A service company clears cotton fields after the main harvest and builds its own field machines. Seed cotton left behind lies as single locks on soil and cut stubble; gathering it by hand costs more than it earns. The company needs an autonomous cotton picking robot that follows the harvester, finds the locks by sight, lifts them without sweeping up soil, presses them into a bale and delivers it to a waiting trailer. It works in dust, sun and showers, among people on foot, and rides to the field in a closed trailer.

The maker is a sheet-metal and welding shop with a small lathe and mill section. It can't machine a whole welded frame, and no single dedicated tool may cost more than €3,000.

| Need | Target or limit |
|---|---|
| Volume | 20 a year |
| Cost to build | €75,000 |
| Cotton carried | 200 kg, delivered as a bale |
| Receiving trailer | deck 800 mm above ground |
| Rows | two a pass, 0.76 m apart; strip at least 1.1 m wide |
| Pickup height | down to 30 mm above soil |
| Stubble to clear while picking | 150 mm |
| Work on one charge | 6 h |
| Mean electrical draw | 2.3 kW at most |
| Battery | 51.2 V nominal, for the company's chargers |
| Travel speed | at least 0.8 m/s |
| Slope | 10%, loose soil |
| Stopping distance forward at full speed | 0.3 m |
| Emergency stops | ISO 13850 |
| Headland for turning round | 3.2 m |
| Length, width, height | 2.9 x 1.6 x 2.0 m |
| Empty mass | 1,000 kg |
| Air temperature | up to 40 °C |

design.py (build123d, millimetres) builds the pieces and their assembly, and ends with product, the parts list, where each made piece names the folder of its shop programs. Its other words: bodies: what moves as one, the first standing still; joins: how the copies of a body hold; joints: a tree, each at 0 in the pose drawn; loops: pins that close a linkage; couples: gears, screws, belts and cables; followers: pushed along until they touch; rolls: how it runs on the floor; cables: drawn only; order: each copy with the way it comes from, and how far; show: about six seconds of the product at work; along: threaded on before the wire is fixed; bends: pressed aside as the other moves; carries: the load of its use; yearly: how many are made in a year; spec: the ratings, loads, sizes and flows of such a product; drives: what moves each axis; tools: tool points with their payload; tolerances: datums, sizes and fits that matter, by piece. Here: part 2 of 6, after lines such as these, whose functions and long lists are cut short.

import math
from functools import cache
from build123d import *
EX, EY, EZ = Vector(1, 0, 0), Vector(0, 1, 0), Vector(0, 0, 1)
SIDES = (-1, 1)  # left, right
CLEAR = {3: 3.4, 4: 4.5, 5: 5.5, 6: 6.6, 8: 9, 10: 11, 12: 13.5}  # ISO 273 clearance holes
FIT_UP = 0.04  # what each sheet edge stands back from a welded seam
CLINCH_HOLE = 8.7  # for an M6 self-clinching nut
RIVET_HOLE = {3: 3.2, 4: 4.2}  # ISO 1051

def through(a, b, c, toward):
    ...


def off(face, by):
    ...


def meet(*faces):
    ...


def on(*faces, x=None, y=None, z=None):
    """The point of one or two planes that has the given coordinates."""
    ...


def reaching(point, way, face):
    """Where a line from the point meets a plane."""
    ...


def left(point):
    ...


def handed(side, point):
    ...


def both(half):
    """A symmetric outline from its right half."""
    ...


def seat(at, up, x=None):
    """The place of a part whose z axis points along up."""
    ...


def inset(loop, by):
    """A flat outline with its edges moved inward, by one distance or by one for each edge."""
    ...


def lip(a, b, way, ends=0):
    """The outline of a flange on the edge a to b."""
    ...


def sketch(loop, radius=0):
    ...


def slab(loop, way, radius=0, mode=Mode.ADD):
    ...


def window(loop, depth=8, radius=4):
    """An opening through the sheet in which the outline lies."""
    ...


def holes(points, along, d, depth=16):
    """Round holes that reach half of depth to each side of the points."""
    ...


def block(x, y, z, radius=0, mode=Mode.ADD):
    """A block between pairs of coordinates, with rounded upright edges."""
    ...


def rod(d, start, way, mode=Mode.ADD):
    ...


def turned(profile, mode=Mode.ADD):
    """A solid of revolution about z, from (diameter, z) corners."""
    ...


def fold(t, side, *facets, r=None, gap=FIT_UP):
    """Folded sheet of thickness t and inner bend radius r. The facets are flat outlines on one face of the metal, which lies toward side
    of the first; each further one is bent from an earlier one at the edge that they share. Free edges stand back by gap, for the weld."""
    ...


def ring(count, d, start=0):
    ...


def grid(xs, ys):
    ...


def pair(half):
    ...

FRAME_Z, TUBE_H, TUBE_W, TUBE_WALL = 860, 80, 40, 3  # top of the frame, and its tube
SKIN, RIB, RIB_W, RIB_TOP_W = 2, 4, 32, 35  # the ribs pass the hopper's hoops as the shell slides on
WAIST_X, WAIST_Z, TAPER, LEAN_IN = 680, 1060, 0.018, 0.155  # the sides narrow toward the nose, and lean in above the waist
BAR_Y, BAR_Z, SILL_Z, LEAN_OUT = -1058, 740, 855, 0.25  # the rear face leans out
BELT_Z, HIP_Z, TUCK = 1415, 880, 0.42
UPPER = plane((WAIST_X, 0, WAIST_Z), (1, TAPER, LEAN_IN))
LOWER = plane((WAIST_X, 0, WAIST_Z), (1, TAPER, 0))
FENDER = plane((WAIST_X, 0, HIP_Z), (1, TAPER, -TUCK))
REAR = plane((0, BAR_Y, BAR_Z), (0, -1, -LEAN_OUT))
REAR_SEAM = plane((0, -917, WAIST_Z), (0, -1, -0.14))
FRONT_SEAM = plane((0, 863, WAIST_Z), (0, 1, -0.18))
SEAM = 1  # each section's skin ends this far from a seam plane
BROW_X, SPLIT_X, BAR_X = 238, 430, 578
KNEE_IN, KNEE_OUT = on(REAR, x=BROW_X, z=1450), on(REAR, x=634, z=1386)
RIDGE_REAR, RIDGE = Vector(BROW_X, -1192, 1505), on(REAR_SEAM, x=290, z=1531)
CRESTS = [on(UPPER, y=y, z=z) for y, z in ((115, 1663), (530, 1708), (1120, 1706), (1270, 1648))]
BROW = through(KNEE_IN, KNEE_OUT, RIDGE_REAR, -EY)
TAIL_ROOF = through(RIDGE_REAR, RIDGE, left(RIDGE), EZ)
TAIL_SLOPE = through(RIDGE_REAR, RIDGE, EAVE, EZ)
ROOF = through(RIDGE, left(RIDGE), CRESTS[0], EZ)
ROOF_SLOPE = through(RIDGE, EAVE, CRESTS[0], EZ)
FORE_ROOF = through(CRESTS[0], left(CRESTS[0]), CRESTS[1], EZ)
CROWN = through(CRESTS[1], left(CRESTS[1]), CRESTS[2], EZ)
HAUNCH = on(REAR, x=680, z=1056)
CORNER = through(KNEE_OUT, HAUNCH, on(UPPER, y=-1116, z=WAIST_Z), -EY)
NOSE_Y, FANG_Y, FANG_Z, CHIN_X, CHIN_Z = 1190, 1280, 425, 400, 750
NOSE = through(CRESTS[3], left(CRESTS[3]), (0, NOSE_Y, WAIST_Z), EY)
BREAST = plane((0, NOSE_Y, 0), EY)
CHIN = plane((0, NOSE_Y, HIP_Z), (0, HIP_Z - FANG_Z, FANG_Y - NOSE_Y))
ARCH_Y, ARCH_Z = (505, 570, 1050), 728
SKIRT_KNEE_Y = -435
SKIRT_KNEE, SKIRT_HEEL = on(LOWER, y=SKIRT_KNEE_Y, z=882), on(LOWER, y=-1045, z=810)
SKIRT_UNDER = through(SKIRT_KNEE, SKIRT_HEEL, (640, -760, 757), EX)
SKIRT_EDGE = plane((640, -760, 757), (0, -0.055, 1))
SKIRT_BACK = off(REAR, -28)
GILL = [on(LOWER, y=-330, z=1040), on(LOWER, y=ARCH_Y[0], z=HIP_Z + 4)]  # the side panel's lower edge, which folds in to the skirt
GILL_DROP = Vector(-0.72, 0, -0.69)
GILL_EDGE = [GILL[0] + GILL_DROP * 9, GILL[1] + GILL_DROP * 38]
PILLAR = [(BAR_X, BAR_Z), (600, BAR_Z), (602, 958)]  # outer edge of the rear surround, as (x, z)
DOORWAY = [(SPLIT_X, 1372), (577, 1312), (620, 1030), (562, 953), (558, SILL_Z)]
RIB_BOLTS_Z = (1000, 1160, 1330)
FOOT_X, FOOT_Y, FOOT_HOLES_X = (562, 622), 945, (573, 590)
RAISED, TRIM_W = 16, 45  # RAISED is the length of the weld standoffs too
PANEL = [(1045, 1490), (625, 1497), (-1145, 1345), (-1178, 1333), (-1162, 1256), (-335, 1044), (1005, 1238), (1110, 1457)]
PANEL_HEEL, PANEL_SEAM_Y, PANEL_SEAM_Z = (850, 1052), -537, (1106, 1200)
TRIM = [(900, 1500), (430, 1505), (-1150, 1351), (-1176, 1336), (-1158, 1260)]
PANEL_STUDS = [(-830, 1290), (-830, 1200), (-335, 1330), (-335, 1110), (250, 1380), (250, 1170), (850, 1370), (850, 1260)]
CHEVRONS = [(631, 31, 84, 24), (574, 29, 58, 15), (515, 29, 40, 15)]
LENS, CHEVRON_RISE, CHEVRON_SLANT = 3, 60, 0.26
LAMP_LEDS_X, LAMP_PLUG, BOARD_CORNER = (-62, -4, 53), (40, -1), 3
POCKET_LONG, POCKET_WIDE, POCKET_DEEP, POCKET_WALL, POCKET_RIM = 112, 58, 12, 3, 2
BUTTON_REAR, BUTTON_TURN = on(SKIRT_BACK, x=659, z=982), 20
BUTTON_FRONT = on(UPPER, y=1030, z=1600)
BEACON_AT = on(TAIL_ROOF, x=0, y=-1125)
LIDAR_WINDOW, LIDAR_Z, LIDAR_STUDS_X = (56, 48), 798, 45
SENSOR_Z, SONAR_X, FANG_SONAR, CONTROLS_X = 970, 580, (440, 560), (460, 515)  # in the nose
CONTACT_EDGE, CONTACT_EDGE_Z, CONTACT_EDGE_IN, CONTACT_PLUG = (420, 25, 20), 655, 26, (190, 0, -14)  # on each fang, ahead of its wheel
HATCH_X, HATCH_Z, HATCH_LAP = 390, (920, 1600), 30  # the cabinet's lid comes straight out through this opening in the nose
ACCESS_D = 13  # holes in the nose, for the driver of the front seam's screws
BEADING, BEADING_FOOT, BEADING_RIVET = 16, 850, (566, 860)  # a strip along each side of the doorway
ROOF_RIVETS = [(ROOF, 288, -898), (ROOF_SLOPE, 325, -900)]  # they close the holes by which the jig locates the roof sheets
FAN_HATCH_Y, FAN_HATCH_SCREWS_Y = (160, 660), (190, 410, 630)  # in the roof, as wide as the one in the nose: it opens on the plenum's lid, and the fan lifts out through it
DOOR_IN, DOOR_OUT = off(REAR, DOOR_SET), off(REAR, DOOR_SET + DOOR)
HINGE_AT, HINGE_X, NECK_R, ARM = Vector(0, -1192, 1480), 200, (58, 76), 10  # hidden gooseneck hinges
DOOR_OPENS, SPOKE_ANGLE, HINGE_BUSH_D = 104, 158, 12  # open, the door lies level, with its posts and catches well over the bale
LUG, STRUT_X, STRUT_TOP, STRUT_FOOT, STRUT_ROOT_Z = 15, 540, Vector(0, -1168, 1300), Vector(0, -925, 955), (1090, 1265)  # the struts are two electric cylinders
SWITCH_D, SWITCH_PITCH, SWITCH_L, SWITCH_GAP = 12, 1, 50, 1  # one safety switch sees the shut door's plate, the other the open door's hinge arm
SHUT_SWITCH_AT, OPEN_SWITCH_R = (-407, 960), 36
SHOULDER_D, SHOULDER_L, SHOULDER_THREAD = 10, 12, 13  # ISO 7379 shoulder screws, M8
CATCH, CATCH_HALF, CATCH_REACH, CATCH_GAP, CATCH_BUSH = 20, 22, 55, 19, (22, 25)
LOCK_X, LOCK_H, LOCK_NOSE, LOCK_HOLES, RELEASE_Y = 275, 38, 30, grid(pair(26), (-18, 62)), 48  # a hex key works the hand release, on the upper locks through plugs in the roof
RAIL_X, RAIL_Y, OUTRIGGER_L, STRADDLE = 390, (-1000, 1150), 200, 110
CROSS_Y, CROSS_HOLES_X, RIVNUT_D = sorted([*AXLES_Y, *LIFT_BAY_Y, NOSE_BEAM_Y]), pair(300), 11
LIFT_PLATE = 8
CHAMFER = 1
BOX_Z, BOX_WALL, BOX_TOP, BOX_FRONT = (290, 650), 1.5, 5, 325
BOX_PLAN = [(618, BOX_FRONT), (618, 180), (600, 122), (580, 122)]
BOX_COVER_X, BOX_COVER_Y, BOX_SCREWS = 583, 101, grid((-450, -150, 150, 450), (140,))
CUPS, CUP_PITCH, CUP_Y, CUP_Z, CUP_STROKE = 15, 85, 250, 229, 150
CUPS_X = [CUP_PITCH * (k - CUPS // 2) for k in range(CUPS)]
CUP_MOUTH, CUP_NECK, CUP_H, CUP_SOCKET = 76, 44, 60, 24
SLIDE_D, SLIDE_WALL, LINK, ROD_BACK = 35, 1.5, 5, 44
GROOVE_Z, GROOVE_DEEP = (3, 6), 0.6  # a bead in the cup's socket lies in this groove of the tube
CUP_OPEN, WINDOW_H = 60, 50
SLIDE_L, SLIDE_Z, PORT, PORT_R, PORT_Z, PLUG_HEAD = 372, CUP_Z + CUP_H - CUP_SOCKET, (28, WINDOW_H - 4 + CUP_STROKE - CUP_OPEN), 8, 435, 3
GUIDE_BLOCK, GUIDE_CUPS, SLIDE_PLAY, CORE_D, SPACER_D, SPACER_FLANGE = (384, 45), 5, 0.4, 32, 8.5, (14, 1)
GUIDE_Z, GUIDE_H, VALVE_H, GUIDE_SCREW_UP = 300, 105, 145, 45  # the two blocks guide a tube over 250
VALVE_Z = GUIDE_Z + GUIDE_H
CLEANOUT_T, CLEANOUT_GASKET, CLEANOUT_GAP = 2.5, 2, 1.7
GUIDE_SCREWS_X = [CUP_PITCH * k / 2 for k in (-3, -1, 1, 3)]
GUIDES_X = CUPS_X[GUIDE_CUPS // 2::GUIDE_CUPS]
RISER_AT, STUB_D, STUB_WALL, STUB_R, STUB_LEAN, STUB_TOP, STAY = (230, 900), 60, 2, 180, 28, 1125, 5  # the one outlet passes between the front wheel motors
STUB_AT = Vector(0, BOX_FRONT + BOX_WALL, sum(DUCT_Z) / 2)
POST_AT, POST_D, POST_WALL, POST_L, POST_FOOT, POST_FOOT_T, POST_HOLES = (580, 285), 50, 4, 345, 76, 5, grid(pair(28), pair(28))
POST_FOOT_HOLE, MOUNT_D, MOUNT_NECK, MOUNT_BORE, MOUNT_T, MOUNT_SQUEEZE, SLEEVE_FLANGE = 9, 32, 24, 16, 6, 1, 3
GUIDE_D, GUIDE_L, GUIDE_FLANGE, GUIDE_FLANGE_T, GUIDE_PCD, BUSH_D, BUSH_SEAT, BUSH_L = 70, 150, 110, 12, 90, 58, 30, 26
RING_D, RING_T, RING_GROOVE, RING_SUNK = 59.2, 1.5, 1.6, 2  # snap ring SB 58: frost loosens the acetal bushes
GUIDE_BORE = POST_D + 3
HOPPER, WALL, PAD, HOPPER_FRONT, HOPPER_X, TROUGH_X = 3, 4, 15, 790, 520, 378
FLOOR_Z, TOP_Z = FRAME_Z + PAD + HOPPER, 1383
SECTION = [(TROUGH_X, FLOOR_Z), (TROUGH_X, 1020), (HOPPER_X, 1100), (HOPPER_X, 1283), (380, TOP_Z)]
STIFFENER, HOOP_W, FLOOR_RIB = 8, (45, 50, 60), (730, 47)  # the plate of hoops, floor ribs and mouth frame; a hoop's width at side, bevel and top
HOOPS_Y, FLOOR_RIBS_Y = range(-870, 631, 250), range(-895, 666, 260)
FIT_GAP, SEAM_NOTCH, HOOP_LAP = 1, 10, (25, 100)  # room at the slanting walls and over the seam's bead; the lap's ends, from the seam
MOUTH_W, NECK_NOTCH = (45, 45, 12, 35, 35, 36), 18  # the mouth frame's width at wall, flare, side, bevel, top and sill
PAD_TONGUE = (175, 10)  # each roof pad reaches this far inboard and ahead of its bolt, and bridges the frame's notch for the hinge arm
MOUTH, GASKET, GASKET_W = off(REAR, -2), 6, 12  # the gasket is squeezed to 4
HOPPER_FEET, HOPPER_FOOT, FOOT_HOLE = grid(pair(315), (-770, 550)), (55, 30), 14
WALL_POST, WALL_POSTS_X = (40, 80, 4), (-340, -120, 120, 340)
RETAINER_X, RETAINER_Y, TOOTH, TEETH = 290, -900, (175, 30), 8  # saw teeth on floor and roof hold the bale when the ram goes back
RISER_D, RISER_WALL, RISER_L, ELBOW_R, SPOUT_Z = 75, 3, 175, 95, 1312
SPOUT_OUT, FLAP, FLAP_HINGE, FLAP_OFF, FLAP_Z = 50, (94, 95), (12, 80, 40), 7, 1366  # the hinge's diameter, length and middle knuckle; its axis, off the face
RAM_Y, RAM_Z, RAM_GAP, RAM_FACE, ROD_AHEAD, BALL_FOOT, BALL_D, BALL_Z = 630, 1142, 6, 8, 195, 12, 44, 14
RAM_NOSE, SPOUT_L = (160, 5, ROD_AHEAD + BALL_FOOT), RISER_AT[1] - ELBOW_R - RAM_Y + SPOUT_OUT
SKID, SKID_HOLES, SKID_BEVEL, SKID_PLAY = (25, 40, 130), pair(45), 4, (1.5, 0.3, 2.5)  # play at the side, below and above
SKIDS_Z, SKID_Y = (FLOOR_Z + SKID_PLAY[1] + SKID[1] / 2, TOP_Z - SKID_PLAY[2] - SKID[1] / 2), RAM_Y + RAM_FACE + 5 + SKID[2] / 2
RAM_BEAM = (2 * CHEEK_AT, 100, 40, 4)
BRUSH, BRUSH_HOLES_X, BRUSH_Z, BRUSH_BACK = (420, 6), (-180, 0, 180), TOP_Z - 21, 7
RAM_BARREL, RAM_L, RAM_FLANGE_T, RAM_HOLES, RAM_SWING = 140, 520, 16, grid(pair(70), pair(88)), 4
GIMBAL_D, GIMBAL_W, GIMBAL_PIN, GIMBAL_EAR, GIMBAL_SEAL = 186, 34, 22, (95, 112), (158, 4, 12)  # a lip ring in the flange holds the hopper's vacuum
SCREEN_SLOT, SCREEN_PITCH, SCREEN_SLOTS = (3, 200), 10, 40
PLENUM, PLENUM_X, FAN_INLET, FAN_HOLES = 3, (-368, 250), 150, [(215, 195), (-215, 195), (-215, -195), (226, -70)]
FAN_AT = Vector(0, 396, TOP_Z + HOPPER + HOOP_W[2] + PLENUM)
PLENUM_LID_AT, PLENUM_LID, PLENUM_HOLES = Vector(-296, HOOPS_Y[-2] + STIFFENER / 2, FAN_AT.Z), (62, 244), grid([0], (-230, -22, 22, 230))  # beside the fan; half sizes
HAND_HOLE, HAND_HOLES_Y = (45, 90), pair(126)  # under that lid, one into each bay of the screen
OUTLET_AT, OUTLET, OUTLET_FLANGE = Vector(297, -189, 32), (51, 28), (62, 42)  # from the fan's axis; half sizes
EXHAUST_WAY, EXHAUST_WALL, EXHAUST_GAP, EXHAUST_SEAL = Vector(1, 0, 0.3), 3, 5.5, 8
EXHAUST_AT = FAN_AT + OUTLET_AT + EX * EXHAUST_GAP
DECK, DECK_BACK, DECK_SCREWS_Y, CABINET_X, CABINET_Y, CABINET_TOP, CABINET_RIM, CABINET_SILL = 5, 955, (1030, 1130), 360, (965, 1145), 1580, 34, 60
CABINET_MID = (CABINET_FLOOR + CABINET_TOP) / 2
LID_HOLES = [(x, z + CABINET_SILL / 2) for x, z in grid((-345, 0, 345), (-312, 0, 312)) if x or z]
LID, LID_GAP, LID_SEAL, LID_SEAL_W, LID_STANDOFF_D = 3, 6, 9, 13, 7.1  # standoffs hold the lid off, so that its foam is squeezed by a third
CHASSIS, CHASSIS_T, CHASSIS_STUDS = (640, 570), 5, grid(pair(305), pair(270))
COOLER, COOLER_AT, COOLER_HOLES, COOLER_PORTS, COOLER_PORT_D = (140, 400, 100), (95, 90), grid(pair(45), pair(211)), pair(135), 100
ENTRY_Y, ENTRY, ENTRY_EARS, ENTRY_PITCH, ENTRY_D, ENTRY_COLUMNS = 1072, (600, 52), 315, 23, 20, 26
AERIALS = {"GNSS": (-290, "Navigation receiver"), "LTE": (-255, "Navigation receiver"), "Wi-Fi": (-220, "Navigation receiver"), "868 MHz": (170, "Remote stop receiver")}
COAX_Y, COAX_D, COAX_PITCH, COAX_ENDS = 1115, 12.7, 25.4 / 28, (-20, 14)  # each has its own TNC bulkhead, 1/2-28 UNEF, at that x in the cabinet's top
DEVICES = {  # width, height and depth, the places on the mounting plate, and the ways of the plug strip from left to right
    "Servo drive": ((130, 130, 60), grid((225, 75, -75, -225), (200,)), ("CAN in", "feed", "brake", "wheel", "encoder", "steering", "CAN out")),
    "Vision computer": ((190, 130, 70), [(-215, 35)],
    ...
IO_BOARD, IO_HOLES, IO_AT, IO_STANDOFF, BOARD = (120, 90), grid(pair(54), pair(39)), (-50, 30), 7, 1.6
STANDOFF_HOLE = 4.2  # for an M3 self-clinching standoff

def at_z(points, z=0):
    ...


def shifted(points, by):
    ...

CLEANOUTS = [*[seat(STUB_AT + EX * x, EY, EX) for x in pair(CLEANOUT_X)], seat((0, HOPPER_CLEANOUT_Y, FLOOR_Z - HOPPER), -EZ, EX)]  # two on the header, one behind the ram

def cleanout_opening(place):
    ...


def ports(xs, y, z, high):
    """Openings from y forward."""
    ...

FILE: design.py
def make_pickup_cover():
    x, y, back = BOX_COVER_X, BOX_COVER_Y, BOX_PLAN[-1][1] - BOX_WALL
    sill, brow, ridge = Vector(x, y, BOX_Z[0] + 6), Vector(x, y, BOX_Z[1] - 12), Vector(x, back - 1, BOX_Z[1])
    with BuildPart() as part:
        fold(BOX_WALL, -EY, both([sill, brow]), both([brow, ridge]), lip(ridge, left(ridge), EY * 34), lip(sill, left(sill), EY * 18, 4),
             *[lip(handed(side, sill), handed(side, brow), EY * (back - y), 4) for side in SIDES], r=2)
        holes(at_z(BOX_SCREWS, BOX_Z[1]), EZ, CLEAR[5])
        for side in SIDES:
            window([(side * u, y, z) for u, z in ((300, 580), (385, 580), (385, 618), (300, 618))], 3, 2)
    return part.part


def tube_guide(high):
    """z = 0 is the face at which the tubes enter."""
    length, wide = GUIDE_BLOCK
    block(pair(length / 2), pair(wide / 2), (-high, 0))
    with GridLocations(CUP_PITCH, 0, GUIDE_CUPS, 1):
        CounterSinkHole((SLIDE_D + SLIDE_PLAY) / 2, (SLIDE_D + SLIDE_PLAY) / 2 + CHAMFER, counter_sink_angle=90)
    holes([(x, 0, -high / 2) for x in GUIDE_SCREWS_X], EZ, CORE_D, high)  # they lighten the block
    holes([(x, 0, -GUIDE_SCREW_UP) for x in GUIDE_SCREWS_X], EY, SPACER_D, wide)


def make_guide_block():
    with BuildPart() as part:
        tube_guide(GUIDE_H)
    return part.part


def make_valve_block():
    with BuildPart() as part:
        tube_guide(VALVE_H)
        ports([x - GUIDES_X[0] for x in CUPS_X[:GUIDE_CUPS]], 0, VALVE_Z - PORT_Z, WINDOW_H)
    return part.part


def pipe(d, wall, length):
    with BuildPart() as part:
        with BuildSketch():
            Circle(d / 2)
            Circle(d / 2 - wall, mode=Mode.SUBTRACT)
        extrude(amount=length)
    return part.part


PORT_AT = PORT_Z - SLIDE_Z + (CUP_OPEN + CUP_STROKE) / 2


def make_slide_tube():
    (low, high), bore, root = GROOVE_Z, SLIDE_D - 2 * SLIDE_WALL, SLIDE_D - 2 * GROOVE_DEEP
    with BuildPart() as part:
        turned([(bore, 0), (SLIDE_D, 0), (SLIDE_D, low), (root, low), (root, high), (SLIDE_D, high), (SLIDE_D, SLIDE_L), (bore, SLIDE_L)])
        ports([0], 0, PORT_AT, PORT[1])
    return part.part


def make_tube_plug():
    """z = 0 is the tube's top; its hollow underside turns the cotton into the port."""
    bore, port_top = SLIDE_D - 2 * SLIDE_WALL, PORT_AT + PORT[1] / 2 - SLIDE_L
    with BuildPart() as part:
        turned([(0, port_top - 20), (bore - 0.2, port_top - 20), (bore - 0.2, 0), (SLIDE_D - 0.6, 0), (SLIDE_D - 0.6, 1.5), (bore - 1, PLUG_HEAD), (0, PLUG_HEAD)])
        holes([(0, bore / 2, port_top - bore)], EX, 2 * bore, SLIDE_D)
    return part.part


def make_link():
    with BuildPart() as part:
        with BuildSketch():
            Circle(SLIDE_D / 2 + 4)
            SlotCenterPoint((0, -ROD_BACK / 2), (0, -ROD_BACK), 20)
            Circle(SLIDE_D / 2 + 0.2, mode=Mode.SUBTRACT)
            with Locations((0, -ROD_BACK)):
                Circle(CLEAR[6] / 2, mode=Mode.SUBTRACT)
        extrude(amount=LINK)
    return part.part


CUP_OUTSIDE = [(CUP_MOUTH, 0), (CUP_MOUTH, 5), (CUP_NECK + 2, CUP_H - 10), (CUP_NECK, CUP_H)]
CUP_FLARE = [(SLIDE_D - 2 * SLIDE_WALL, CUP_H - CUP_SOCKET), (CUP_MOUTH - 7, 4), (CUP_MOUTH - 6, 0)]
CUP_GRIP = SLIDE_D - 1.2  # it is stretched over its tube


def make_cup():
    floor, bead = CUP_H - CUP_SOCKET, CUP_GRIP - 2 * GROOVE_DEEP
    low, high = (floor + z for z in GROOVE_Z)
    with BuildPart() as part:
        turned([*CUP_OUTSIDE, (CUP_GRIP, CUP_H), (CUP_GRIP, high), (bead, high - GROOVE_DEEP), (bead, low + GROOVE_DEEP), (CUP_GRIP, low), (CUP_GRIP, floor), *CUP_FLARE])
    return part.part


STUB_SLANT = EZ.rotate(Axis.Y, STUB_LEAN)
STUB_SET = STUB_R * math.tan(math.radians(STUB_LEAN / 2))
STUB_RUNS = (RISER_AT[1] - STUB_AT.Y - STUB_R, RISER_AT[0] / STUB_SLANT.X - STUB_R - STUB_SET, STUB_TOP - STUB_AT.Z - RISER_AT[0] * STUB_SLANT.Z / STUB_SLANT.X - STUB_SET)


def make_riser_stub():
    with BuildPart() as part:
        with BuildLine() as path:
            ahead = Line((0, 0, 0), EY * STUB_RUNS[0])
            knee = TangentArc(ahead @ 1, ahead @ 1 + (EY + STUB_SLANT) * STUB_R, tangent=EY)
            slant = Line(knee @ 1, knee @ 1 + STUB_SLANT * STUB_RUNS[1])
            crank = TangentArc(slant @ 1, slant @ 1 + (STUB_SLANT + EZ) * STUB_SET, tangent=STUB_SLANT)
            Line(crank @ 1, crank @ 1 + EZ * STUB_RUNS[2])
        with BuildSketch(Plane.XZ):
            Circle(STUB_D / 2)
            Circle(STUB_D / 2 - STUB_WALL, mode=Mode.SUBTRACT)
        sweep(path=path.line)
    return part.part


def make_stub_stay():
    low, high, reach = STUB_D / 2, BOX_Z[1] - STUB_AT.Z, 270
    with BuildPart() as part:
        slab([(-STAY / 2, y, z) for y, z in ((0, low + 8), (8, low), (reach, low), (reach, low + 10), (15, high), (0, high))], EX * STAY)
    return part.part


def make_lift_post():
    return pipe(POST_D, POST_WALL, POST_L)


def make_post_foot():
    with BuildPart() as part:
        block(pair(POST_FOOT / 2), pair(POST_FOOT / 2), (0, POST_FOOT_T), 8)
        holes([(0, 0, 0)], EZ, POST_D + 0.4, 20)
        holes(at_z(POST_HOLES), EZ, POST_FOOT_HOLE, 20)
    return part.part


def make_post_guide():
    """z = 0 is the lift plate's top."""
    c, low, high, bore = CHAMFER, -LIFT_PLATE, GUIDE_L - LIFT_PLATE, GUIDE_BORE
    with BuildPart() as part:
        turned([(BUSH_D + 2 * c, low), (GUIDE_D - 2 * c, low), (GUIDE_D, low + c), (GUIDE_D, 0), (GUIDE_FLANGE, 0), (GUIDE_FLANGE, GUIDE_FLANGE_T), (GUIDE_D, GUIDE_FLANGE_T),
                (GUIDE_D, high), (BUSH_D + 2 * c, high), (BUSH_D, high - c), (BUSH_D, high - BUSH_SEAT), (bore, high - BUSH_SEAT), (bore, low + BUSH_SEAT), (BUSH_D, low + BUSH_SEAT), (BUSH_D, low + c)])
        for end, inward in ((low, EZ), (high, -EZ)):
            rod(RING_D, EZ * end + inward * RING_SUNK, inward * RING_GROOVE, Mode.SUBTRACT)
        holes(at_z(ring(4, GUIDE_PCD, 45)), EZ, CLEAR[8], 3 * GUIDE_FLANGE_T)
    return part.part


BUSH_TIGHT, BUSH_BORE = BUSH_D + 0.09, POST_D + 0.5


def make_post_bush():
    c = CHAMFER
    with BuildPart() as part:
        turned([(BUSH_BORE, 0), (BUSH_TIGHT - 2 * c, 0), (BUSH_TIGHT, c), (BUSH_TIGHT, BUSH_L), (BUSH_BORE + 2 * c, BUSH_L), (BUSH_BORE, BUSH_L - c)])
    return part.part


# ---------------------------------------------------------------- hopper, drawn as it lies in the robot

CATCHES_Z = (FLOOR_Z + CATCH_GAP, TOP_Z - CATCH_GAP - CATCH)
BOLTS_Y = [on(DOOR_IN, x=0, z=z).Y + CATCH_REACH for z in CATCHES_Z]


def hopper_section(end, *grow):
    """The right half of the hopper's inside where a plane cuts it, from the floor up; grown by one distance, or by one each for wall, flare, side, bevel, top and floor."""
    *half, top, floor = grow if len(grow) > 1 else (grow or (0,)) * 6
    edge = inset(both([Vector(x, 0, z) for x, z in SECTION]), [-by for by in (*half, top, *reversed(half), floor)])
    return [on(end, x=p.X, z=p.Z) for p in edge[:len(SECTION)]]


def hopper_walls():
    """Floor, right walls and top. They run through the leaning mouth frame, and no edge stands beyond its face."""
    back, short, front = (hopper_section(end) for end in (MOUTH, off(MOUTH, -HOPPER * LEAN_OUT), (EY, HOPPER_FRONT)))
    walls = [[end[k], end[k + 1], front[k + 1], front[k]] for k, end in enumerate((short, short, short, back))]
    return both([short[0], front[0]]), walls, both([back[4], front[4]])


def make_hopper_trough():
    floor, walls, _ = hopper_walls()
    with BuildPart() as part:
        fold(HOPPER, -EZ, floor, *walls[:3], *[[left(p) for p in wall] for wall in walls[:3]])
        holes([(x, BOLTS_Y[0], FLOOR_Z) for x in pair(LOCK_X)], EZ, LOCK_NOSE + 1)
        cleanout_opening(CLEANOUTS[2])
    return part.part


def make_hopper_top():
    _, walls, top = hopper_walls()
    with BuildPart() as part:
        fold(HOPPER, EZ, top, walls[3], [left(p) for p in walls[3]])
        holes([(x, BOLTS_Y[1], TOP_Z) for x in pair(LOCK_X)], EZ, LOCK_NOSE + 1)
        with Locations((0, HOOPS_Y[-2] + STIFFENER / 2, TOP_Z)):
            with GridLocations(SCREEN_PITCH, HOOPS_Y.step, SCREEN_SLOTS, 2):
                Box(*SCREEN_SLOT, 4 * HOPPER, mode=Mode.SUBTRACT)
    return part.part


def hoop_edges(from_seam):
    """The inner and outer edge of a hoop with its leg, and their two points so far up the bevel."""
    (side, bevel, top), near, clear = (HOPPER + w for w in HOOP_W), HOPPER + FIT_UP, HOPPER + FIT_GAP
    inner, outer = hopper_section((EY, 0), near, clear, near, clear, near, 0), hopper_section((EY, 0), 0, side, side, bevel, top, 0)
    up = (inner[4] - inner[3]).normalized()
    end = inner[3] + up * from_seam
    return inner, outer, [outer[3] + up * up.dot(end - outer[3]), end]


def make_hoop():
    inner, outer, (heel, toe) = hoop_edges(HOOP_LAP[0])
    with BuildPart() as part:
        slab(both([heel, outer[4]]) + both([toe, inner[4]])[::-1], EY * STIFFENER)
    return part.part


def make_hoop_leg():
    """About the middle of its thickness; turned round, it fits the left side."""
    inner, outer, end = hoop_edges(HOOP_LAP[1])
    tip = inner[1] + (inner[2] - inner[1]).normalized() * 8
    with BuildPart() as part:
        extrude(sketch([tip - EZ * 10, *outer[2:4], *end, inner[3], inner[2], tip]), STIFFENER / 2, both=True)
        holes([inner[3]], EY, 2 * SEAM_NOTCH)
    return part.part


def make_floor_rib():
    """Its ends reach over the rails to the hopper's walls."""
    (length, deep), end, neck = FLOOR_RIB, TROUGH_X + HOPPER, PAD - 3
    with BuildPart() as part:
        slab(both(upright([(end, 0), (end, -neck), (length / 2, -neck), (length / 2 - 20, -deep)], 0)), EY * STIFFENER)
    return part.part


def make_hopper_foot():
    with BuildPart() as part:
        block(pair(HOPPER_FOOT[0]), pair(HOPPER_FOOT[1] - 5), (0, PAD), 8)
        holes([(0, 0, 0)], EZ, 8, 3 * PAD)
    return part.part


def make_retainer():
    """Its steep flanks face the door, at -y."""
    (pitch, high), root = TOOTH, 8
    teeth = [point for k in range(TEETH) for point in ((k * pitch, high), (k * pitch + 8, high), ((k + 1) * pitch, root))]
    with BuildPart() as part:
        slab([(-STIFFENER / 2, y, z) for y, z in ((0, 0), *teeth, (TEETH * pitch, 0))], EX * STIFFENER)
    return part.part


def mouth_half(keep):
    """The collar round the sheets, above or below their seam. The halves are butt welded there, and the face is dressed flat for the gasket."""
    near, clear = HOPPER + 0.1, HOPPER + FIT_GAP
    edge, bore = hopper_section(MOUTH, *[HOPPER + w for w in MOUTH_W]), hopper_section(MOUTH, clear, clear, clear, clear, HOPPER, near)
    bore[:3] = [rear(p.X, p.Z - STIFFENER * LEAN_OUT, MOUTH) for p in bore[:3]]
    slab(both(edge), MOUTH[0] * -STIFFENER, 20)
    window(both(bore), 2 * STIFFENER, 4)
    split(bisect_by=Plane(rear(0, SECTION[3][1] - HOPPER, MOUTH), z_dir=MOUTH[0].cross(EX)), keep=keep)


def make_mouth_frame():
    with BuildPart() as part:
        mouth_half(Keep.TOP)
        for x in pair(HINGE_X + SHOULDER_L / 2):  # the hinge arms pass here
            window([rear(u, z, MOUTH) for u, z in shifted(rectangle(NECK_NOTCH / 2, NECK_NOTCH), (x, TOP_Z + HOPPER + GASKET_W + NECK_NOTCH))], 2 * STIFFENER, 4)
    return part.part


def make_mouth_sill():
    with BuildPart() as part:
        mouth_half(Keep.BOTTOM)
        holes([rear(*SHUT_SWITCH_AT, MOUTH)], MOUTH[0], SWITCH_D, 3 * STIFFENER)
    return part.part


def make_door_gasket():
    with BuildPart() as part:
        slab(both(hopper_section(MOUTH, HOPPER + GASKET_W)), MOUTH[0] * GASKET, 16)
        window(both(hopper_section(MOUTH, HOPPER)), 2 * GASKET, 6)
    return part.part


def lock_pad(bolt_y, z, rib_y, tongue=None):
    """About its bolt; it reaches from the mouth frame to the next rib."""
    back = on(off(MOUTH, -STIFFENER), x=0, z=z).Y - bolt_y + FIT_UP
    with BuildPart() as part:
        block(pair(40), (back, rib_y - bolt_y - FIT_UP), (0, PAD))
        if tongue:
            block((0, tongue[0]), (back, tongue[1]), (0, PAD))
        holes([(0, 0, 0)], EZ, LOCK_NOSE + 0.3, 3 * PAD)
        holes(at_z(LOCK_HOLES), EZ, 8, 3 * PAD)
    return part.part


def make_floor_pad():
    return lock_pad(BOLTS_Y[0], FRAME_Z, FLOOR_RIBS_Y[0])


def make_roof_pad():
    return lock_pad(BOLTS_Y[1], TOP_Z + HOPPER + STIFFENER * LEAN_OUT, HOOPS_Y[0], PAD_TONGUE)


def upright(points, y, z=0):
    return [Vector(u, y, z + v) for u, v in points]


def rectangle(half_x, half_y):
    return [(-half_x, -half_y), (half_x, -half_y), (half_x, half_y), (-half_x, half_y)]


def make_hopper_front():
    with BuildPart() as part:
        slab(both(hopper_section((EY, HOPPER_FRONT), 8)), EY * WALL)
        holes([(0, HOPPER_FRONT, RAM_Z)], EY, RAM_BARREL + 24)
        holes([(RISER_AT[0], HOPPER_FRONT, SPOUT_Z)], EY, RISER_D + 0.3)
    return part.part


def box_tube(length, wide, high, wall):
    with BuildPart() as part:
        with BuildSketch(Plane.YZ):
            Rectangle(wide, high)
            Rectangle(wide - 2 * wall, high - 2 * wall, mode=Mode.SUBTRACT)
        extrude(amount=length / 2, both=True)
    return part.part


WALL_POST_L = TOP_Z - FLOOR_Z + 2 * HOPPER


def make_wall_post():
    return box_tube(WALL_POST_L, *WALL_POST)


def make_ram_pad():
    with BuildPart() as part:
        block(pair(WALL_POSTS_X[2] - WALL_POST[0] / 2), pair(GIMBAL_EAR[1] + 13), (0, PAD), 5)
        holes([(0, 0, 0)], EZ, RAM_BARREL + 2 * RAM_SWING, 3 * PAD)
        holes(at_z(RAM_HOLES), EZ, 10, 3 * PAD)
    return part.part


def hand_holes(x, y):
    for dy in HAND_HOLES_Y:
        window(at_z(shifted(rectangle(*HAND_HOLE), (x, y + dy))), radius=20)


def make_plenum():
    """z = 0 is its underside, which lies on the three front hoops; its flanges shut the two bays between them."""
    ys = HOOPS_Y[-3:]
    with BuildPart() as part:
        fold(PLENUM, EZ, at_z(grid(PLENUM_X, [ys[0]]) + grid(PLENUM_X[::-1], [ys[-1] + STIFFENER])),
             *[lip((x, a + STIFFENER, 0), (x, b, 0), -EZ * HOOP_W[2]) for x in PLENUM_X for a, b in zip(ys, ys[1:])], r=4)
        holes([(0, FAN_AT.Y, 0)], EZ, FAN_INLET)
        holes(at_z(shifted(FAN_HOLES, tuple(FAN_AT))), EZ, RIVNUT_D)
        hand_holes(PLENUM_LID_AT.X, PLENUM_LID_AT.Y)
        holes(at_z(shifted(PLENUM_HOLES, tuple(PLENUM_LID_AT))), EZ, CLINCH_HOLE)
    return part.part


def plenum_plate(t):
    block(*map(pair, PLENUM_LID), (0, t), 10)
    holes(at_z(PLENUM_HOLES), EZ, CLEAR[6])


def make_plenum_lid():
    with BuildPart() as part:
        plenum_plate(PLENUM)
    return part.part


def make_plenum_gasket():
    with BuildPart() as part:
        plenum_plate(CLEANOUT_GASKET)
        hand_holes(0, 0)
    return part.part


def make_riser():
    return pipe(RISER_D, RISER_WALL, RISER_L)


def make_spout():
    return pipe(RISER_D, RISER_WALL, SPOUT_L)


def make_inlet_flap():
    """About its hinge, as it hangs when shut."""
    wide, high = FLAP
    with BuildPart() as part:
        slab(upright(rectangle(wide / 2, high / 2), FLAP_OFF, -FLAP_OFF - high / 2), -EY * WALL, 6)
    return part.part


def make_ram_face():
    with BuildPart() as part:
        slab(both(hopper_section((EY, 0), -RAM_GAP)), EY * RAM_FACE, 5)
        for at in grid(pair(RETAINER_X), (FLOOR_Z, TOP_Z)):
            window(upright(shifted(rectangle(STIFFENER / 2 + RAM_GAP, TOOTH[1] + RAM_GAP), at), 0))
        holes([(0, 0, RAM_Z)], EY, RAM_NOSE[0] - 2 * RAM_NOSE[1])
        holes([(RISER_AT[0], 0, SPOUT_Z)], EY, RISER_D + RAM_GAP)
        holes([(x, 0, BRUSH_Z) for x in BRUSH_HOLES_X], EY, 5)
    return part.part


def make_ram_nose():
    return pipe(*RAM_NOSE)


def make_ram_cap():
    with BuildPart() as part:
        rod(RAM_NOSE[0], (0, 0, 0), -EZ * PAD)
        holes([(0, 0, 0)], EZ, CLEAR[12], 3 * PAD)
    return part.part


def make_ram_beam():
    return box_tube(*RAM_BEAM)


def make_ram_cheek():
    back, front, low, high = RAM_Y + RAM_FACE, SKID_Y + SKID[2] / 2, FLOOR_Z + RAM_GAP + 2, TOP_Z - RAM_GAP - 2
    with BuildPart() as part:
        slab([(-STIFFENER / 2, y, z) for y, z in ((back, low), (front, low), (front, high), (back, high))], EX * STIFFENER, 3)
        holes([(0, SKID_Y + y, z) for y in SKID_HOLES for z in SKIDS_Z], EX, CLEAR[6])
    return part.part


SKID_SECTION = [(x * SKID[0] / 2 - dx, z * (SKID[1] / 2 - dz)) for x, z, dx, dz in
                ((-1, -1, 0, 0), (1, -1, SKID_BEVEL, 0), (1, -1, 0, SKID_BEVEL), (1, 1, 0, SKID_BEVEL), (1, 1, SKID_BEVEL, 0), (-1, 1, 0, 0))]


def make_ram_skid():
    with BuildPart() as part:
        slab(upright(SKID_SECTION, -SKID[2] / 2), EY * SKID[2])
        holes([(0, y, 0) for y in SKID_HOLES], EX, 6, SKID[0])
    return part.part


def make_hinge_bracket():
    """About the hinge's axis; it stands on the roof pad's tongue and the hopper's top, from the mouth frame to the first hoop."""
    foot, toe, step = TOP_Z + HOPPER - HINGE_AT.Z, HOOPS_Y[0] - FIT_UP - HINGE_AT.Y, BOLTS_Y[1] + PAD_TONGUE[1] + FIT_GAP - HINGE_AT.Y
    heel = [(rear(0, HINGE_AT.Z + z, off(MOUTH, -STIFFENER - FIT_UP)).Y - HINGE_AT.Y, z) for z in (-26, foot + PAD)]
    with BuildPart() as part:
        with BuildSketch(Plane.YZ):
            Polygon((-9, 6), *heel, (step, foot + PAD), (step, foot), (toe, foot), (toe, foot + 20), (80, foot + 35), (7, 8), align=None)
            Circle(11)
            Circle(4, mode=Mode.SUBTRACT)
            with Locations(swung(OPEN_SWITCH_R, SPOKE_ANGLE - DOOR_OPENS)):
                Circle(SWITCH_D / 2, mode=Mode.SUBTRACT)
        extrude(amount=LUG)
    return part.part


def exhaust_outline(face, wider, higher):
    return [reaching(EXHAUST_AT + Vector(0, y, z), EXHAUST_WAY, face) for y, z in rectangle(OUTLET_FLANGE[0] + wider, OUTLET_FLANGE[1] + higher)]


EXHAUST_SCREWS = exhaust_outline(UPPER, 14, -10)


def make_exhaust_duct():
    """It goes in from outside; louvres in its mouth shed the rain, and what gets past them leaves by a drain hole."""
    wall, skin = EXHAUST_WALL, off(UPPER, SKIN)
    foot, mouth = (EX, EXHAUST_AT.X), off(skin, wall)
    low, far, _, high = exhaust_outline(skin, -1, -wall)
    with BuildPart() as part:
        loft([sketch(exhaust_outline(face, 0, 0)) for face in (foot, skin)], ruled=True)
        slab(exhaust_outline(skin, 24, 10), UPPER[0] * wall, 8)
        loft([sketch(exhaust_outline(face, -wall, -wall)) for face in (off(foot, wall), off(mouth, 1))], ruled=True, mode=Mode.SUBTRACT)
        window([EXHAUST_AT + Vector(0, y, z) for y, z in rectangle(*OUTLET)], wall + 1)
        for k in range(5):
            a, b = (p + (high - low) * (k + 0.4) / 5.6 for p in (low, far))
            slab([a, b, b + Vector(-16, 0, 6), a + Vector(-16, 0, 6)], EZ * 2)
        holes(EXHAUST_SCREWS, UPPER[0], CLEAR[6])
        holes([EXHAUST_AT + EXHAUST_WAY * 7 - EZ * OUTLET_FLANGE[1]], EZ, 4, 10)
    return part.part


def make_exhaust_seal():
    with BuildPart() as part:
        block(*map(pair, OUTLET_FLANGE), (0, EXHAUST_SEAL), 4)
        window(at_z(rectangle(*OUTLET)), 2 * EXHAUST_SEAL)
    return part.part

# ---------------------------------------------------------------- control cabinet

CABINET_HALF = (CABINET_X, CABINET_TOP - CABINET_MID)
ENTRY_HOLES = grid([ENTRY_PITCH * (k - (ENTRY_COLUMNS - 1) / 2) for k in range(ENTRY_COLUMNS)], pair(ENTRY_PITCH / 2))
DECK_SCREWS = grid(pair(RAIL_X), DECK_SCREWS_Y)


def make_cabinet_deck():
    with BuildPart() as part:
        block(pair(RAIL_X + TUBE_W / 2), (DECK_BACK, RAIL_Y[1]), (0, DECK), 10)
        block(pair(ENTRY[0] / 2), (ENTRY_Y - ENTRY[1] / 2, ENTRY_Y + ENTRY[1] / 2), (0, DECK), 6, Mode.SUBTRACT)
        holes(at_z(DECK_SCREWS), EZ, CLEAR[8])
        holes([(x, ENTRY_Y, 0) for x in pair(ENTRY_EARS)], EZ, 5)
    return part.part


def make_cabinet_body():
    """Its back lies on z = 0, and its sides and top point down."""
    back = [Vector(x, y, 0) for x, y in rectangle(*CABINET_HALF)]
    cooler = Vector(-CABINET_X, COOLER_AT[1], -COOLER_AT[0])
    with BuildPart() as part:
        fold(SKIN, EZ, back, *[lip(back[k], back[(k + 1) % 4], EZ * (CABINET_Y[0] - CABINET_Y[1])) for k in (1, 2, 3)])
        holes([cooler + EY * y for y in COOLER_PORTS], EX, COOLER_PORT_D)
        holes([cooler + Vector(0, y, z) for z, y in COOLER_HOLES], EX, CLINCH_HOLE)
        holes([(x, CABINET_HALF[1], CABINET_Y[0] - COAX_Y) for x, _ in AERIALS.values()], EY, COAX_D + 0.3)
    return part.part


def cabinet_plate(t, sill=FIT_UP):
    block(pair(CABINET_HALF[0] + SKIN), (sill - CABINET_HALF[1], CABINET_HALF[1] + SKIN), (0, t), 4)


def cabinet_opening(t, grow=0, mode=Mode.SUBTRACT):
    x, y = (half - CABINET_RIM + grow for half in CABINET_HALF)
    block(pair(x), (CABINET_SILL - y, y), (0, t), 15 + grow, mode)


def make_cabinet_rim():
    with BuildPart() as part:
        cabinet_plate(WALL)
        cabinet_opening(WALL)
        holes(at_z(LID_HOLES), EZ, LID_STANDOFF_D)
    return part.part


def make_cabinet_seal():
    with BuildPart() as part:
        cabinet_opening(LID_SEAL, LID_SEAL_W, Mode.ADD)
        cabinet_opening(LID_SEAL)
    return part.part


def make_cabinet_lid():
    with BuildPart() as part:
        cabinet_plate(LID, CABINET_SILL)
        holes(at_z(LID_HOLES), EZ, CLEAR[5])
    return part.part


DEVICE_SCREWS = [(x, y + side * (size[1] / 2 + 8)) for size, places, _ in DEVICES.values() for x, y in places for side in SIDES]


def make_mounting_plate():
    with BuildPart() as part:
        block(pair(CHASSIS[0] / 2), pair(CHASSIS[1] / 2), (0, CHASSIS_T), 5)
        holes(at_z(CHASSIS_STUDS), EZ, CLEAR[6])
        holes(at_z(DEVICE_SCREWS), EZ, 5)
        holes(at_z(shifted(IO_HOLES, IO_AT)), EZ, STANDOFF_HOLE)
    return part.part


def make_io_board():
    with BuildPart() as part:
        block(pair(IO_BOARD[0] / 2), pair(IO_BOARD[1] / 2), (0, BOARD), BOARD_CORNER)
        holes(at_z(IO_HOLES), EZ, 3.2)
    return part.part

# ---------------------------------------------------------------- shell: three aluminium weldments, drawn as they lie in the welding jig

def nose_face(z):
    return NOSE if z > WAIST_Z else BREAST if z > HIP_Z else CHIN


def nose_seat(x, z):
    """On the inner face of the nose, z outward."""
    return seat(on(nose_face(z), x=x, z=z), nose_face(z)[0], EX)


def roof_seat(x, y):
    face = CROWN if y > CRESTS[1].Y else FORE_ROOF
    return seat(on(face, x=x, y=y), face[0], EX)


def rib_bolts(seam):
    return [handed(side, on(seam, off(UPPER if z > WAIST_Z else LOWER, -RIB_W / 2), z=z)) for side in SIDES for z in RIB_BOLTS_Z]


def contact_edge_place(side):
    along = FENDER[0].cross(CHIN[0]).normalized()
    return seat(handed(side, on(FENDER, CHIN, z=CONTACT_EDGE_Z) + along.cross(CHIN[0]) * CONTACT_EDGE_IN + CHIN[0] * SKIN), CHIN[0], handed(side, along))


def seat_holes(places, d):
    with Locations(*places):
        Cylinder(d / 2, 8 * SKIN, mode=Mode.SUBTRACT)


HATCH_SEATS = [nose_seat(x, z) for z in (HATCH_Z[0] + 20, sum(HATCH_Z) / 2, HATCH_Z[1] - 20) for x in pair(HATCH_X + HATCH_LAP / 2)]
ACCESS_SEATS = [nose_seat(p.X, p.Z) for p in (reaching(bolt, FRONT_SEAM[0], nose_face(bolt.Z)) for bolt in rib_bolts(FRONT_SEAM))]
SONARS = [nose_seat(-SONAR_X, SENSOR_Z), *[nose_seat(x, FANG_SONAR[1]) for x in pair(FANG_SONAR[0])], nose_seat(SONAR_X, SENSOR_Z)]
CONTROLS, CONTACT_EDGES = [nose_seat(x, SENSOR_Z) for x in CONTROLS_X], [contact_edge_place(side) for side in SIDES]
RIVET_SEATS = [seat(handed(side, on(face, x=x, y=y)), handed(side, face[0])) for face, x, y in ROOF_RIVETS for side in SIDES]
RELEASE_SEATS = [seat(handed(side, on(TAIL_SLOPE, x=LOCK_X, y=BOLTS_Y[1] + RELEASE_Y)), handed(side, TAIL_SLOPE[0])) for side in SIDES]
FAN_HATCH_SEATS = [roof_seat(x, y) for x, y in grid(pair(HATCH_X + HATCH_LAP / 2), FAN_HATCH_SCREWS_Y)
                   + grid(pair(HATCH_X / 3), [y + end * HATCH_LAP / 2 for y, end in zip(FAN_HATCH_Y, SIDES)])]


def rear(x, z, face=REAR):
    return on(face, x=x, z=z)


def diamond(place, grow=0):
    long, wide = POCKET_LONG / 2 + 2 * grow, POCKET_WIDE / 2 + grow
    return [(place * Pos(x, y)).position for x, y in ((wide, 0), (0, long), (-wide, 0), (0, -long))]


def button_place(side, front):
    """On the inner face of the skin, z outward."""
    if front:
        return seat(handed(side, BUTTON_FRONT), handed(side, UPPER[0]), handed(side, UPPER[0]).cross(EZ))
    return seat(handed(side, BUTTON_REAR), SKIRT_BACK[0], EX) * Rot(0, 0, -side * BUTTON_TURN)


def chevron(k, lift=0, margin=0):
    """Tail and head of a lamp, on the rear face and on the brow."""
    x, wide, tail, tip = CHEVRONS[k]
    low, high = off(REAR, lift), off(BROW, lift)
    outer, inner = (on(low, high, x=v) for v in (x - margin, x - wide + margin))
    knee = (outer - inner).normalized()
    down, up = knee.cross(low[0]), knee.cross(high[0])
    down, up = (down if down.Z < 0 else -down) * (tail - margin), (up if up.Z > 0 else -up) * (CHEVRON_RISE - margin)
    slant = knee * tail * (CHEVRON_SLANT + 0.1)
    return ([outer, inner, outer + down + slant - knee * (tip - 2 * margin), outer + down + slant],
            [outer, inner, inner + up + knee * 4, outer + up + knee * 4])


@cache
def make_pillar_right():
    split = (EX, SPLIT_X)
    knee, peak, top = on(REAR, BROW, split), on(BROW, TAIL_SLOPE, split), meet(BROW, TAIL_SLOPE, UPPER)
    shoulder, elbow = meet(BROW, CORNER, UPPER), rear(*PILLAR[2])
    face = [*[rear(*p) for p in PILLAR], HAUNCH, KNEE_OUT, knee, *[rear(*p) for p in DOORWAY], rear(BAR_X, SILL_Z)]
    depth = -REAR[0] * (REAR[1] - SKIRT_BACK[1] - SKIN)
    with BuildPart() as part:
        fold(SKIN, REAR[0], face, [KNEE_OUT, knee, peak, top, shoulder],
             [peak, top, on(TAIL_SLOPE, UPPER, off(REAR_SEAM, SEAM)), on(TAIL_SLOPE, split, off(REAR_SEAM, SEAM))],
             lip(elbow, HAUNCH, depth, 4))
        for k in range(len(CHEVRONS)):
            for outline in chevron(k, margin=4):
                window(inset(outline, [9, 0, 0, 0]), 3, 1.5)
        holes([rear(*BEADING_RIVET)], REAR[0], RIVET_HOLE[3])
    return part.part


BEADING_PLANE = Plane(rear(0, SILL_Z) + REAR[0] * 1.5 * SKIN, x_dir=EX, z_dir=REAR[0])


def make_beading():
    """About the middle of the sill; turned over, it fits the left side."""
    edge = [BEADING_PLANE.to_local_coords(rear(x, z)) + EZ * SKIN for x, z in (*DOORWAY[1:4], (DOORWAY[4][0], BEADING_FOOT))]
    outer = inset(both(edge), ([-BEADING] * 3 + [0]) * 2)[:len(edge)]
    with BuildPart() as part:
        slab(edge + outer[::-1], EZ * SKIN, 1)
        holes([BEADING_PLANE.to_local_coords(rear(*BEADING_RIVET))], EZ, RIVET_HOLE[3])
    return part.part


@cache
def lens(k):
    with BuildPart() as part:
        fold(LENS, REAR[0], *chevron(k, SKIN), r=2 * SKIN, gap=0)
    return part.part


@cache
def make_quarter_right():
    seam = off(REAR_SEAM, SEAM)
    shoulder, waist = meet(BROW, CORNER, UPPER), on(UPPER, CORNER, z=WAIST_Z)
    with BuildPart() as part:
        fold(SKIN, EX, [on(UPPER, seam, z=WAIST_Z), waist, shoulder, meet(BROW, TAIL_SLOPE, UPPER), meet(TAIL_SLOPE, UPPER, seam)],
             [waist, shoulder, KNEE_OUT, HAUNCH])
    return part.part


def make_brow():
    split = (EX, SPLIT_X)
    wing = [KNEE_IN, RIDGE_REAR, on(BROW, TAIL_SLOPE, split), on(REAR, BROW, split)]
    with BuildPart() as part:
        fold(SKIN, -EY, both([KNEE_IN, RIDGE_REAR]), wing, [left(p) for p in wing])
    return part.part


def make_tail_roof():
    split, seam = (EX, SPLIT_X), off(REAR_SEAM, SEAM)
    ridge = meet(TAIL_ROOF, TAIL_SLOPE, seam)
    wing = [RIDGE_REAR, ridge, on(TAIL_SLOPE, split, seam), on(BROW, TAIL_SLOPE, split)]
    with BuildPart() as part:
        fold(SKIN, EZ, both([RIDGE_REAR, ridge]), wing, [left(p) for p in wing])
        holes([BEACON_AT], TAIL_ROOF[0], 20.5)
        seat_holes(RELEASE_SEATS, ACCESS_D)
    return part.part


def make_rear_bar():
    w, h = LIDAR_WINDOW
    with BuildPart() as part:
        fold(SKIN, REAR[0], both([rear(BAR_X, BAR_Z), rear(BAR_X, SILL_Z)]), lip(rear(-BAR_X, BAR_Z), rear(BAR_X, BAR_Z), EY * 40))
        window(both([rear(w / 2, LIDAR_Z - h / 2), rear(w / 2, LIDAR_Z + h / 2)]), 3, 8)
    return part.part


@cache
def make_rear_skirt_right():
    seam = off(REAR_SEAM, SEAM)
    top, heel, toe = on(LOWER, SKIRT_BACK, z=WAIST_Z), meet(LOWER, SKIRT_UNDER, SKIRT_BACK), meet(SKIRT_UNDER, SKIRT_EDGE, SKIRT_BACK)
    inner = [rear(PILLAR[1][0] - SKIN, z, SKIRT_BACK) for z in (toe.Z, PILLAR[2][1])]
    with BuildPart() as part:
        fold(SKIN, EX, [on(LOWER, seam, z=WAIST_Z), top, heel, meet(LOWER, SKIRT_UNDER, seam)],
             [top, heel, toe, *inner, rear(inner[1].X - 8, PILLAR[2][1], SKIRT_BACK), rear(HAUNCH.X - 14, WAIST_Z - 2, SKIRT_BACK)],
             [meet(LOWER, SKIRT_UNDER, seam), heel, toe, meet(SKIRT_UNDER, SKIRT_EDGE, seam)], lip(*inner, REAR[0] * (REAR[1] - SKIRT_BACK[1]), 3))
        window(diamond(button_place(1, False)), 3)
    return part.part


def make_roof():
    back, front = off(REAR_SEAM, -SEAM), off(FRONT_SEAM, -SEAM)
    ridge = meet(ROOF, ROOF_SLOPE, back)
    wing = [ridge, meet(ROOF_SLOPE, UPPER, back), CRESTS[0]]
    with BuildPart() as part:
        fold(SKIN, EZ, both([ridge, CRESTS[0]]), wing, [left(p) for p in wing], both(CRESTS[:2]), both([CRESTS[1], meet(CROWN, UPPER, front)]))
        seat_holes(RIVET_SEATS, RIVET_HOLE[4])
        fan_opening()
        seat_holes(FAN_HATCH_SEATS, CLINCH_HOLE)
    return part.part


def fan_opening():
    for face, ys in ((FORE_ROOF, (FAN_HATCH_Y[0], CRESTS[1].Y + 30)), (CROWN, (CRESTS[1].Y - 30, FAN_HATCH_Y[1]))):
        window(both([on(face, x=HATCH_X, y=y) for y in ys]), 8, 20)


def fan_hatch_sheet(t, lift):
    back, front, x = off(FORE_ROOF, lift), off(CROWN, lift), HATCH_X + HATCH_LAP
    fold(t, EZ, *[both([on(back, front, x=x), on(face, x=x, y=y + end * HATCH_LAP / 2), on(face, x=x - HATCH_LAP / 2, y=y + end * HATCH_LAP)])
                  for face, y, end in zip((back, front), FAN_HATCH_Y, SIDES)], r=2 * SKIN)
    seat_holes(FAN_HATCH_SEATS, CLEAR[6])


def make_fan_hatch():
    with BuildPart() as part:
        fan_hatch_sheet(SKIN, SKIN + CLEANOUT_GAP)
    return part.part


def make_fan_hatch_gasket():
    with BuildPart() as part:
        fan_hatch_sheet(CLEANOUT_GASKET, SKIN)
        fan_opening()
    return part.part


def belt_flange(back, front, z):
    return lip(on(UPPER, back, z=z), on(UPPER, front, z=z), -EX * 22, 12)


def panel_studs(side, lift=0):
    return [handed(side, on(UPPER, y=y, z=z) + UPPER[0] * lift) for y, z in PANEL_STUDS]


@cache
def shoulder_sheet():
    back, front, z = off(REAR_SEAM, -SEAM), off(FRONT_SEAM, -SEAM), BELT_Z + SKIN
    with BuildPart() as part:
        fold(SKIN, EX, [on(UPPER, back, z=z), meet(ROOF_SLOPE, UPPER, back), *CRESTS[:2], meet(CROWN, UPPER, front), on(UPPER, front, z=z)], belt_flange(back, front, z))
    return part.part


def make_shoulder_right():
    with BuildPart() as part:
        add(shoulder_sheet())
        window(exhaust_outline(UPPER, 2, 5), 3, 3)
        holes(EXHAUST_SCREWS, UPPER[0], CLINCH_HOLE)
    return part.part


@cache
def make_side_right():
    back, front, z = off(REAR_SEAM, -SEAM), off(FRONT_SEAM, -SEAM), BELT_Z - SKIN
    waist, relief = on(UPPER, front, z=WAIST_Z), (GILL[0] - GILL[1]).normalized() * 2 * SKIN
    with BuildPart() as part:
        fold(SKIN, EX, [on(UPPER, back, z=WAIST_Z), on(UPPER, back, z=z), on(UPPER, front, z=z), waist],
             [waist, on(LOWER, y=GILL[0].Y, z=WAIST_Z), *GILL, on(LOWER, y=GILL[1].Y, z=HIP_Z + SEAM), on(LOWER, front, z=HIP_Z + SEAM)],
             [GILL[0], GILL[1] + relief, GILL_EDGE[1] + relief + GILL_DROP * 4, GILL_EDGE[0] + GILL_DROP * 4], belt_flange(back, front, z))
        holes(panel_studs(1), UPPER[0], CLEAR[6])
        for bay in ([(-780, 1290), (-385, 1330), (-385, 1130), (-780, 1215)], [(-285, 1335), (200, 1365), (200, 1175), (-285, 1125)], [(300, 1365), (780, 1365), (780, 1250), (300, 1190)]):
            window([on(UPPER, y=y, z=z) for y, z in bay], 3, 25)  # lightening holes under the raised panel
    return part.part


@cache
def make_skirt_right():
    seam = off(REAR_SEAM, -SEAM)
    heel = meet(LOWER, SKIRT_UNDER, seam)
    with BuildPart() as part:
        fold(SKIN, EX, [on(LOWER, seam, z=WAIST_Z), on(LOWER, y=SKIRT_KNEE_Y, z=WAIST_Z), SKIRT_KNEE, heel],
             [heel, SKIRT_KNEE, on(SKIRT_UNDER, SKIRT_EDGE, y=SKIRT_KNEE_Y + 60), meet(SKIRT_UNDER, SKIRT_EDGE, seam)])
    return part.part


@cache
def make_skirt_tip_right():
    top = on(LOWER, y=SKIRT_KNEE_Y, z=WAIST_Z)
    face = through(top, SKIRT_KNEE, GILL_EDGE[1], EX)
    gill = off(through(*GILL, GILL_EDGE[1], -EZ), SKIN + FIT_UP)
    notch = on(face, y=-60, z=874)
    with BuildPart() as part:
        fold(SKIN, EX, [top, on(face, y=GILL[0].Y - 2, z=WAIST_Z), on(face, gill, y=GILL[0].Y - 2), on(face, gill, y=GILL[1].Y - 6), on(face, y=GILL[1].Y - 6, z=836), notch, SKIRT_KNEE],
             [notch, SKIRT_KNEE, on(SKIRT_UNDER, SKIRT_EDGE, y=SKIRT_KNEE_Y + 60)])
    return part.part


@cache
def make_raised_panel_right():
    face = off(UPPER, SKIN + RAISED)
    corners = [on(face, y=y, z=z) for y, z in PANEL]
    with BuildPart() as part:
        fold(SKIN, EX, corners, [corners[5], corners[6], on(off(UPPER, SKIN + 3), y=PANEL_HEEL[0], z=PANEL_HEEL[1])],
             lip(corners[4], corners[5], (UPPER[0] + EZ * 0.7) * -(RAISED - 4), 3))
        window([on(face, y=PANEL_SEAM_Y + dy * SEAM, z=PANEL_SEAM_Z[end]) for dy, end in ((-1, 0), (1, 0), (1, 1), (-1, 1))], 3, 0)
    return part.part


@cache
def make_trim_right():
    face, depth = off(UPPER, RAISED), UPPER[0] * -(RAISED - SKIN - 1)
    edge = [on(face, y=y, z=z) for y, z in TRIM]
    inner = [on(face, y=y, z=z) for y, z in ((TRIM[4][0] + TRIM_W, TRIM[4][1]), (TRIM[2][0] + 10, TRIM[2][1] - TRIM_W), (TRIM[1][0], TRIM[1][1] - 60), (TRIM[0][0], TRIM[0][1] - TRIM_W))]
    with BuildPart() as part:
        fold(SKIN, EX, edge + inner, *[lip(edge[k], edge[k + 1], depth, 2) for k in (0, 1, 3)])
    return part.part


@cache
def make_front_corner_right():
    seam = off(FRONT_SEAM, SEAM)
    waist = [on(UPPER, seam, z=WAIST_Z), on(UPPER, y=NOSE_Y, z=WAIST_Z)]
    with BuildPart() as part:
        fold(SKIN, EX, [*waist, CRESTS[3], CRESTS[2], meet(CROWN, UPPER, seam)], [*waist, on(LOWER, y=NOSE_Y, z=HIP_Z), on(LOWER, seam, z=HIP_Z)])
        window(diamond(button_place(1, True)), 3)
    return part.part


@cache
def make_fender_right():
    tip, *arch = on(FENDER, y=ARCH_Y[1], z=ARCH_Z), on(FENDER, y=ARCH_Y[2], z=ARCH_Z), on(FENDER, y=ARCH_Y[2] + 10, z=525)
    inward = FENDER[0] * -22  # two lips stiffen the arch; the upper one ends short of the foot screws
    with BuildPart() as part:
        fold(SKIN, EX, [on(FENDER, y=ARCH_Y[0], z=HIP_Z), on(FENDER, y=NOSE_Y, z=HIP_Z), on(FENDER, CHIN, z=FANG_Z), on(FENDER, y=FANG_Y - 90, z=FANG_Z),
                        *reversed(arch), tip], lip(*arch, inward, 6), lip(tip, on(FENDER, y=FOOT_Y - 35, z=ARCH_Z), inward, 6))
    return part.part
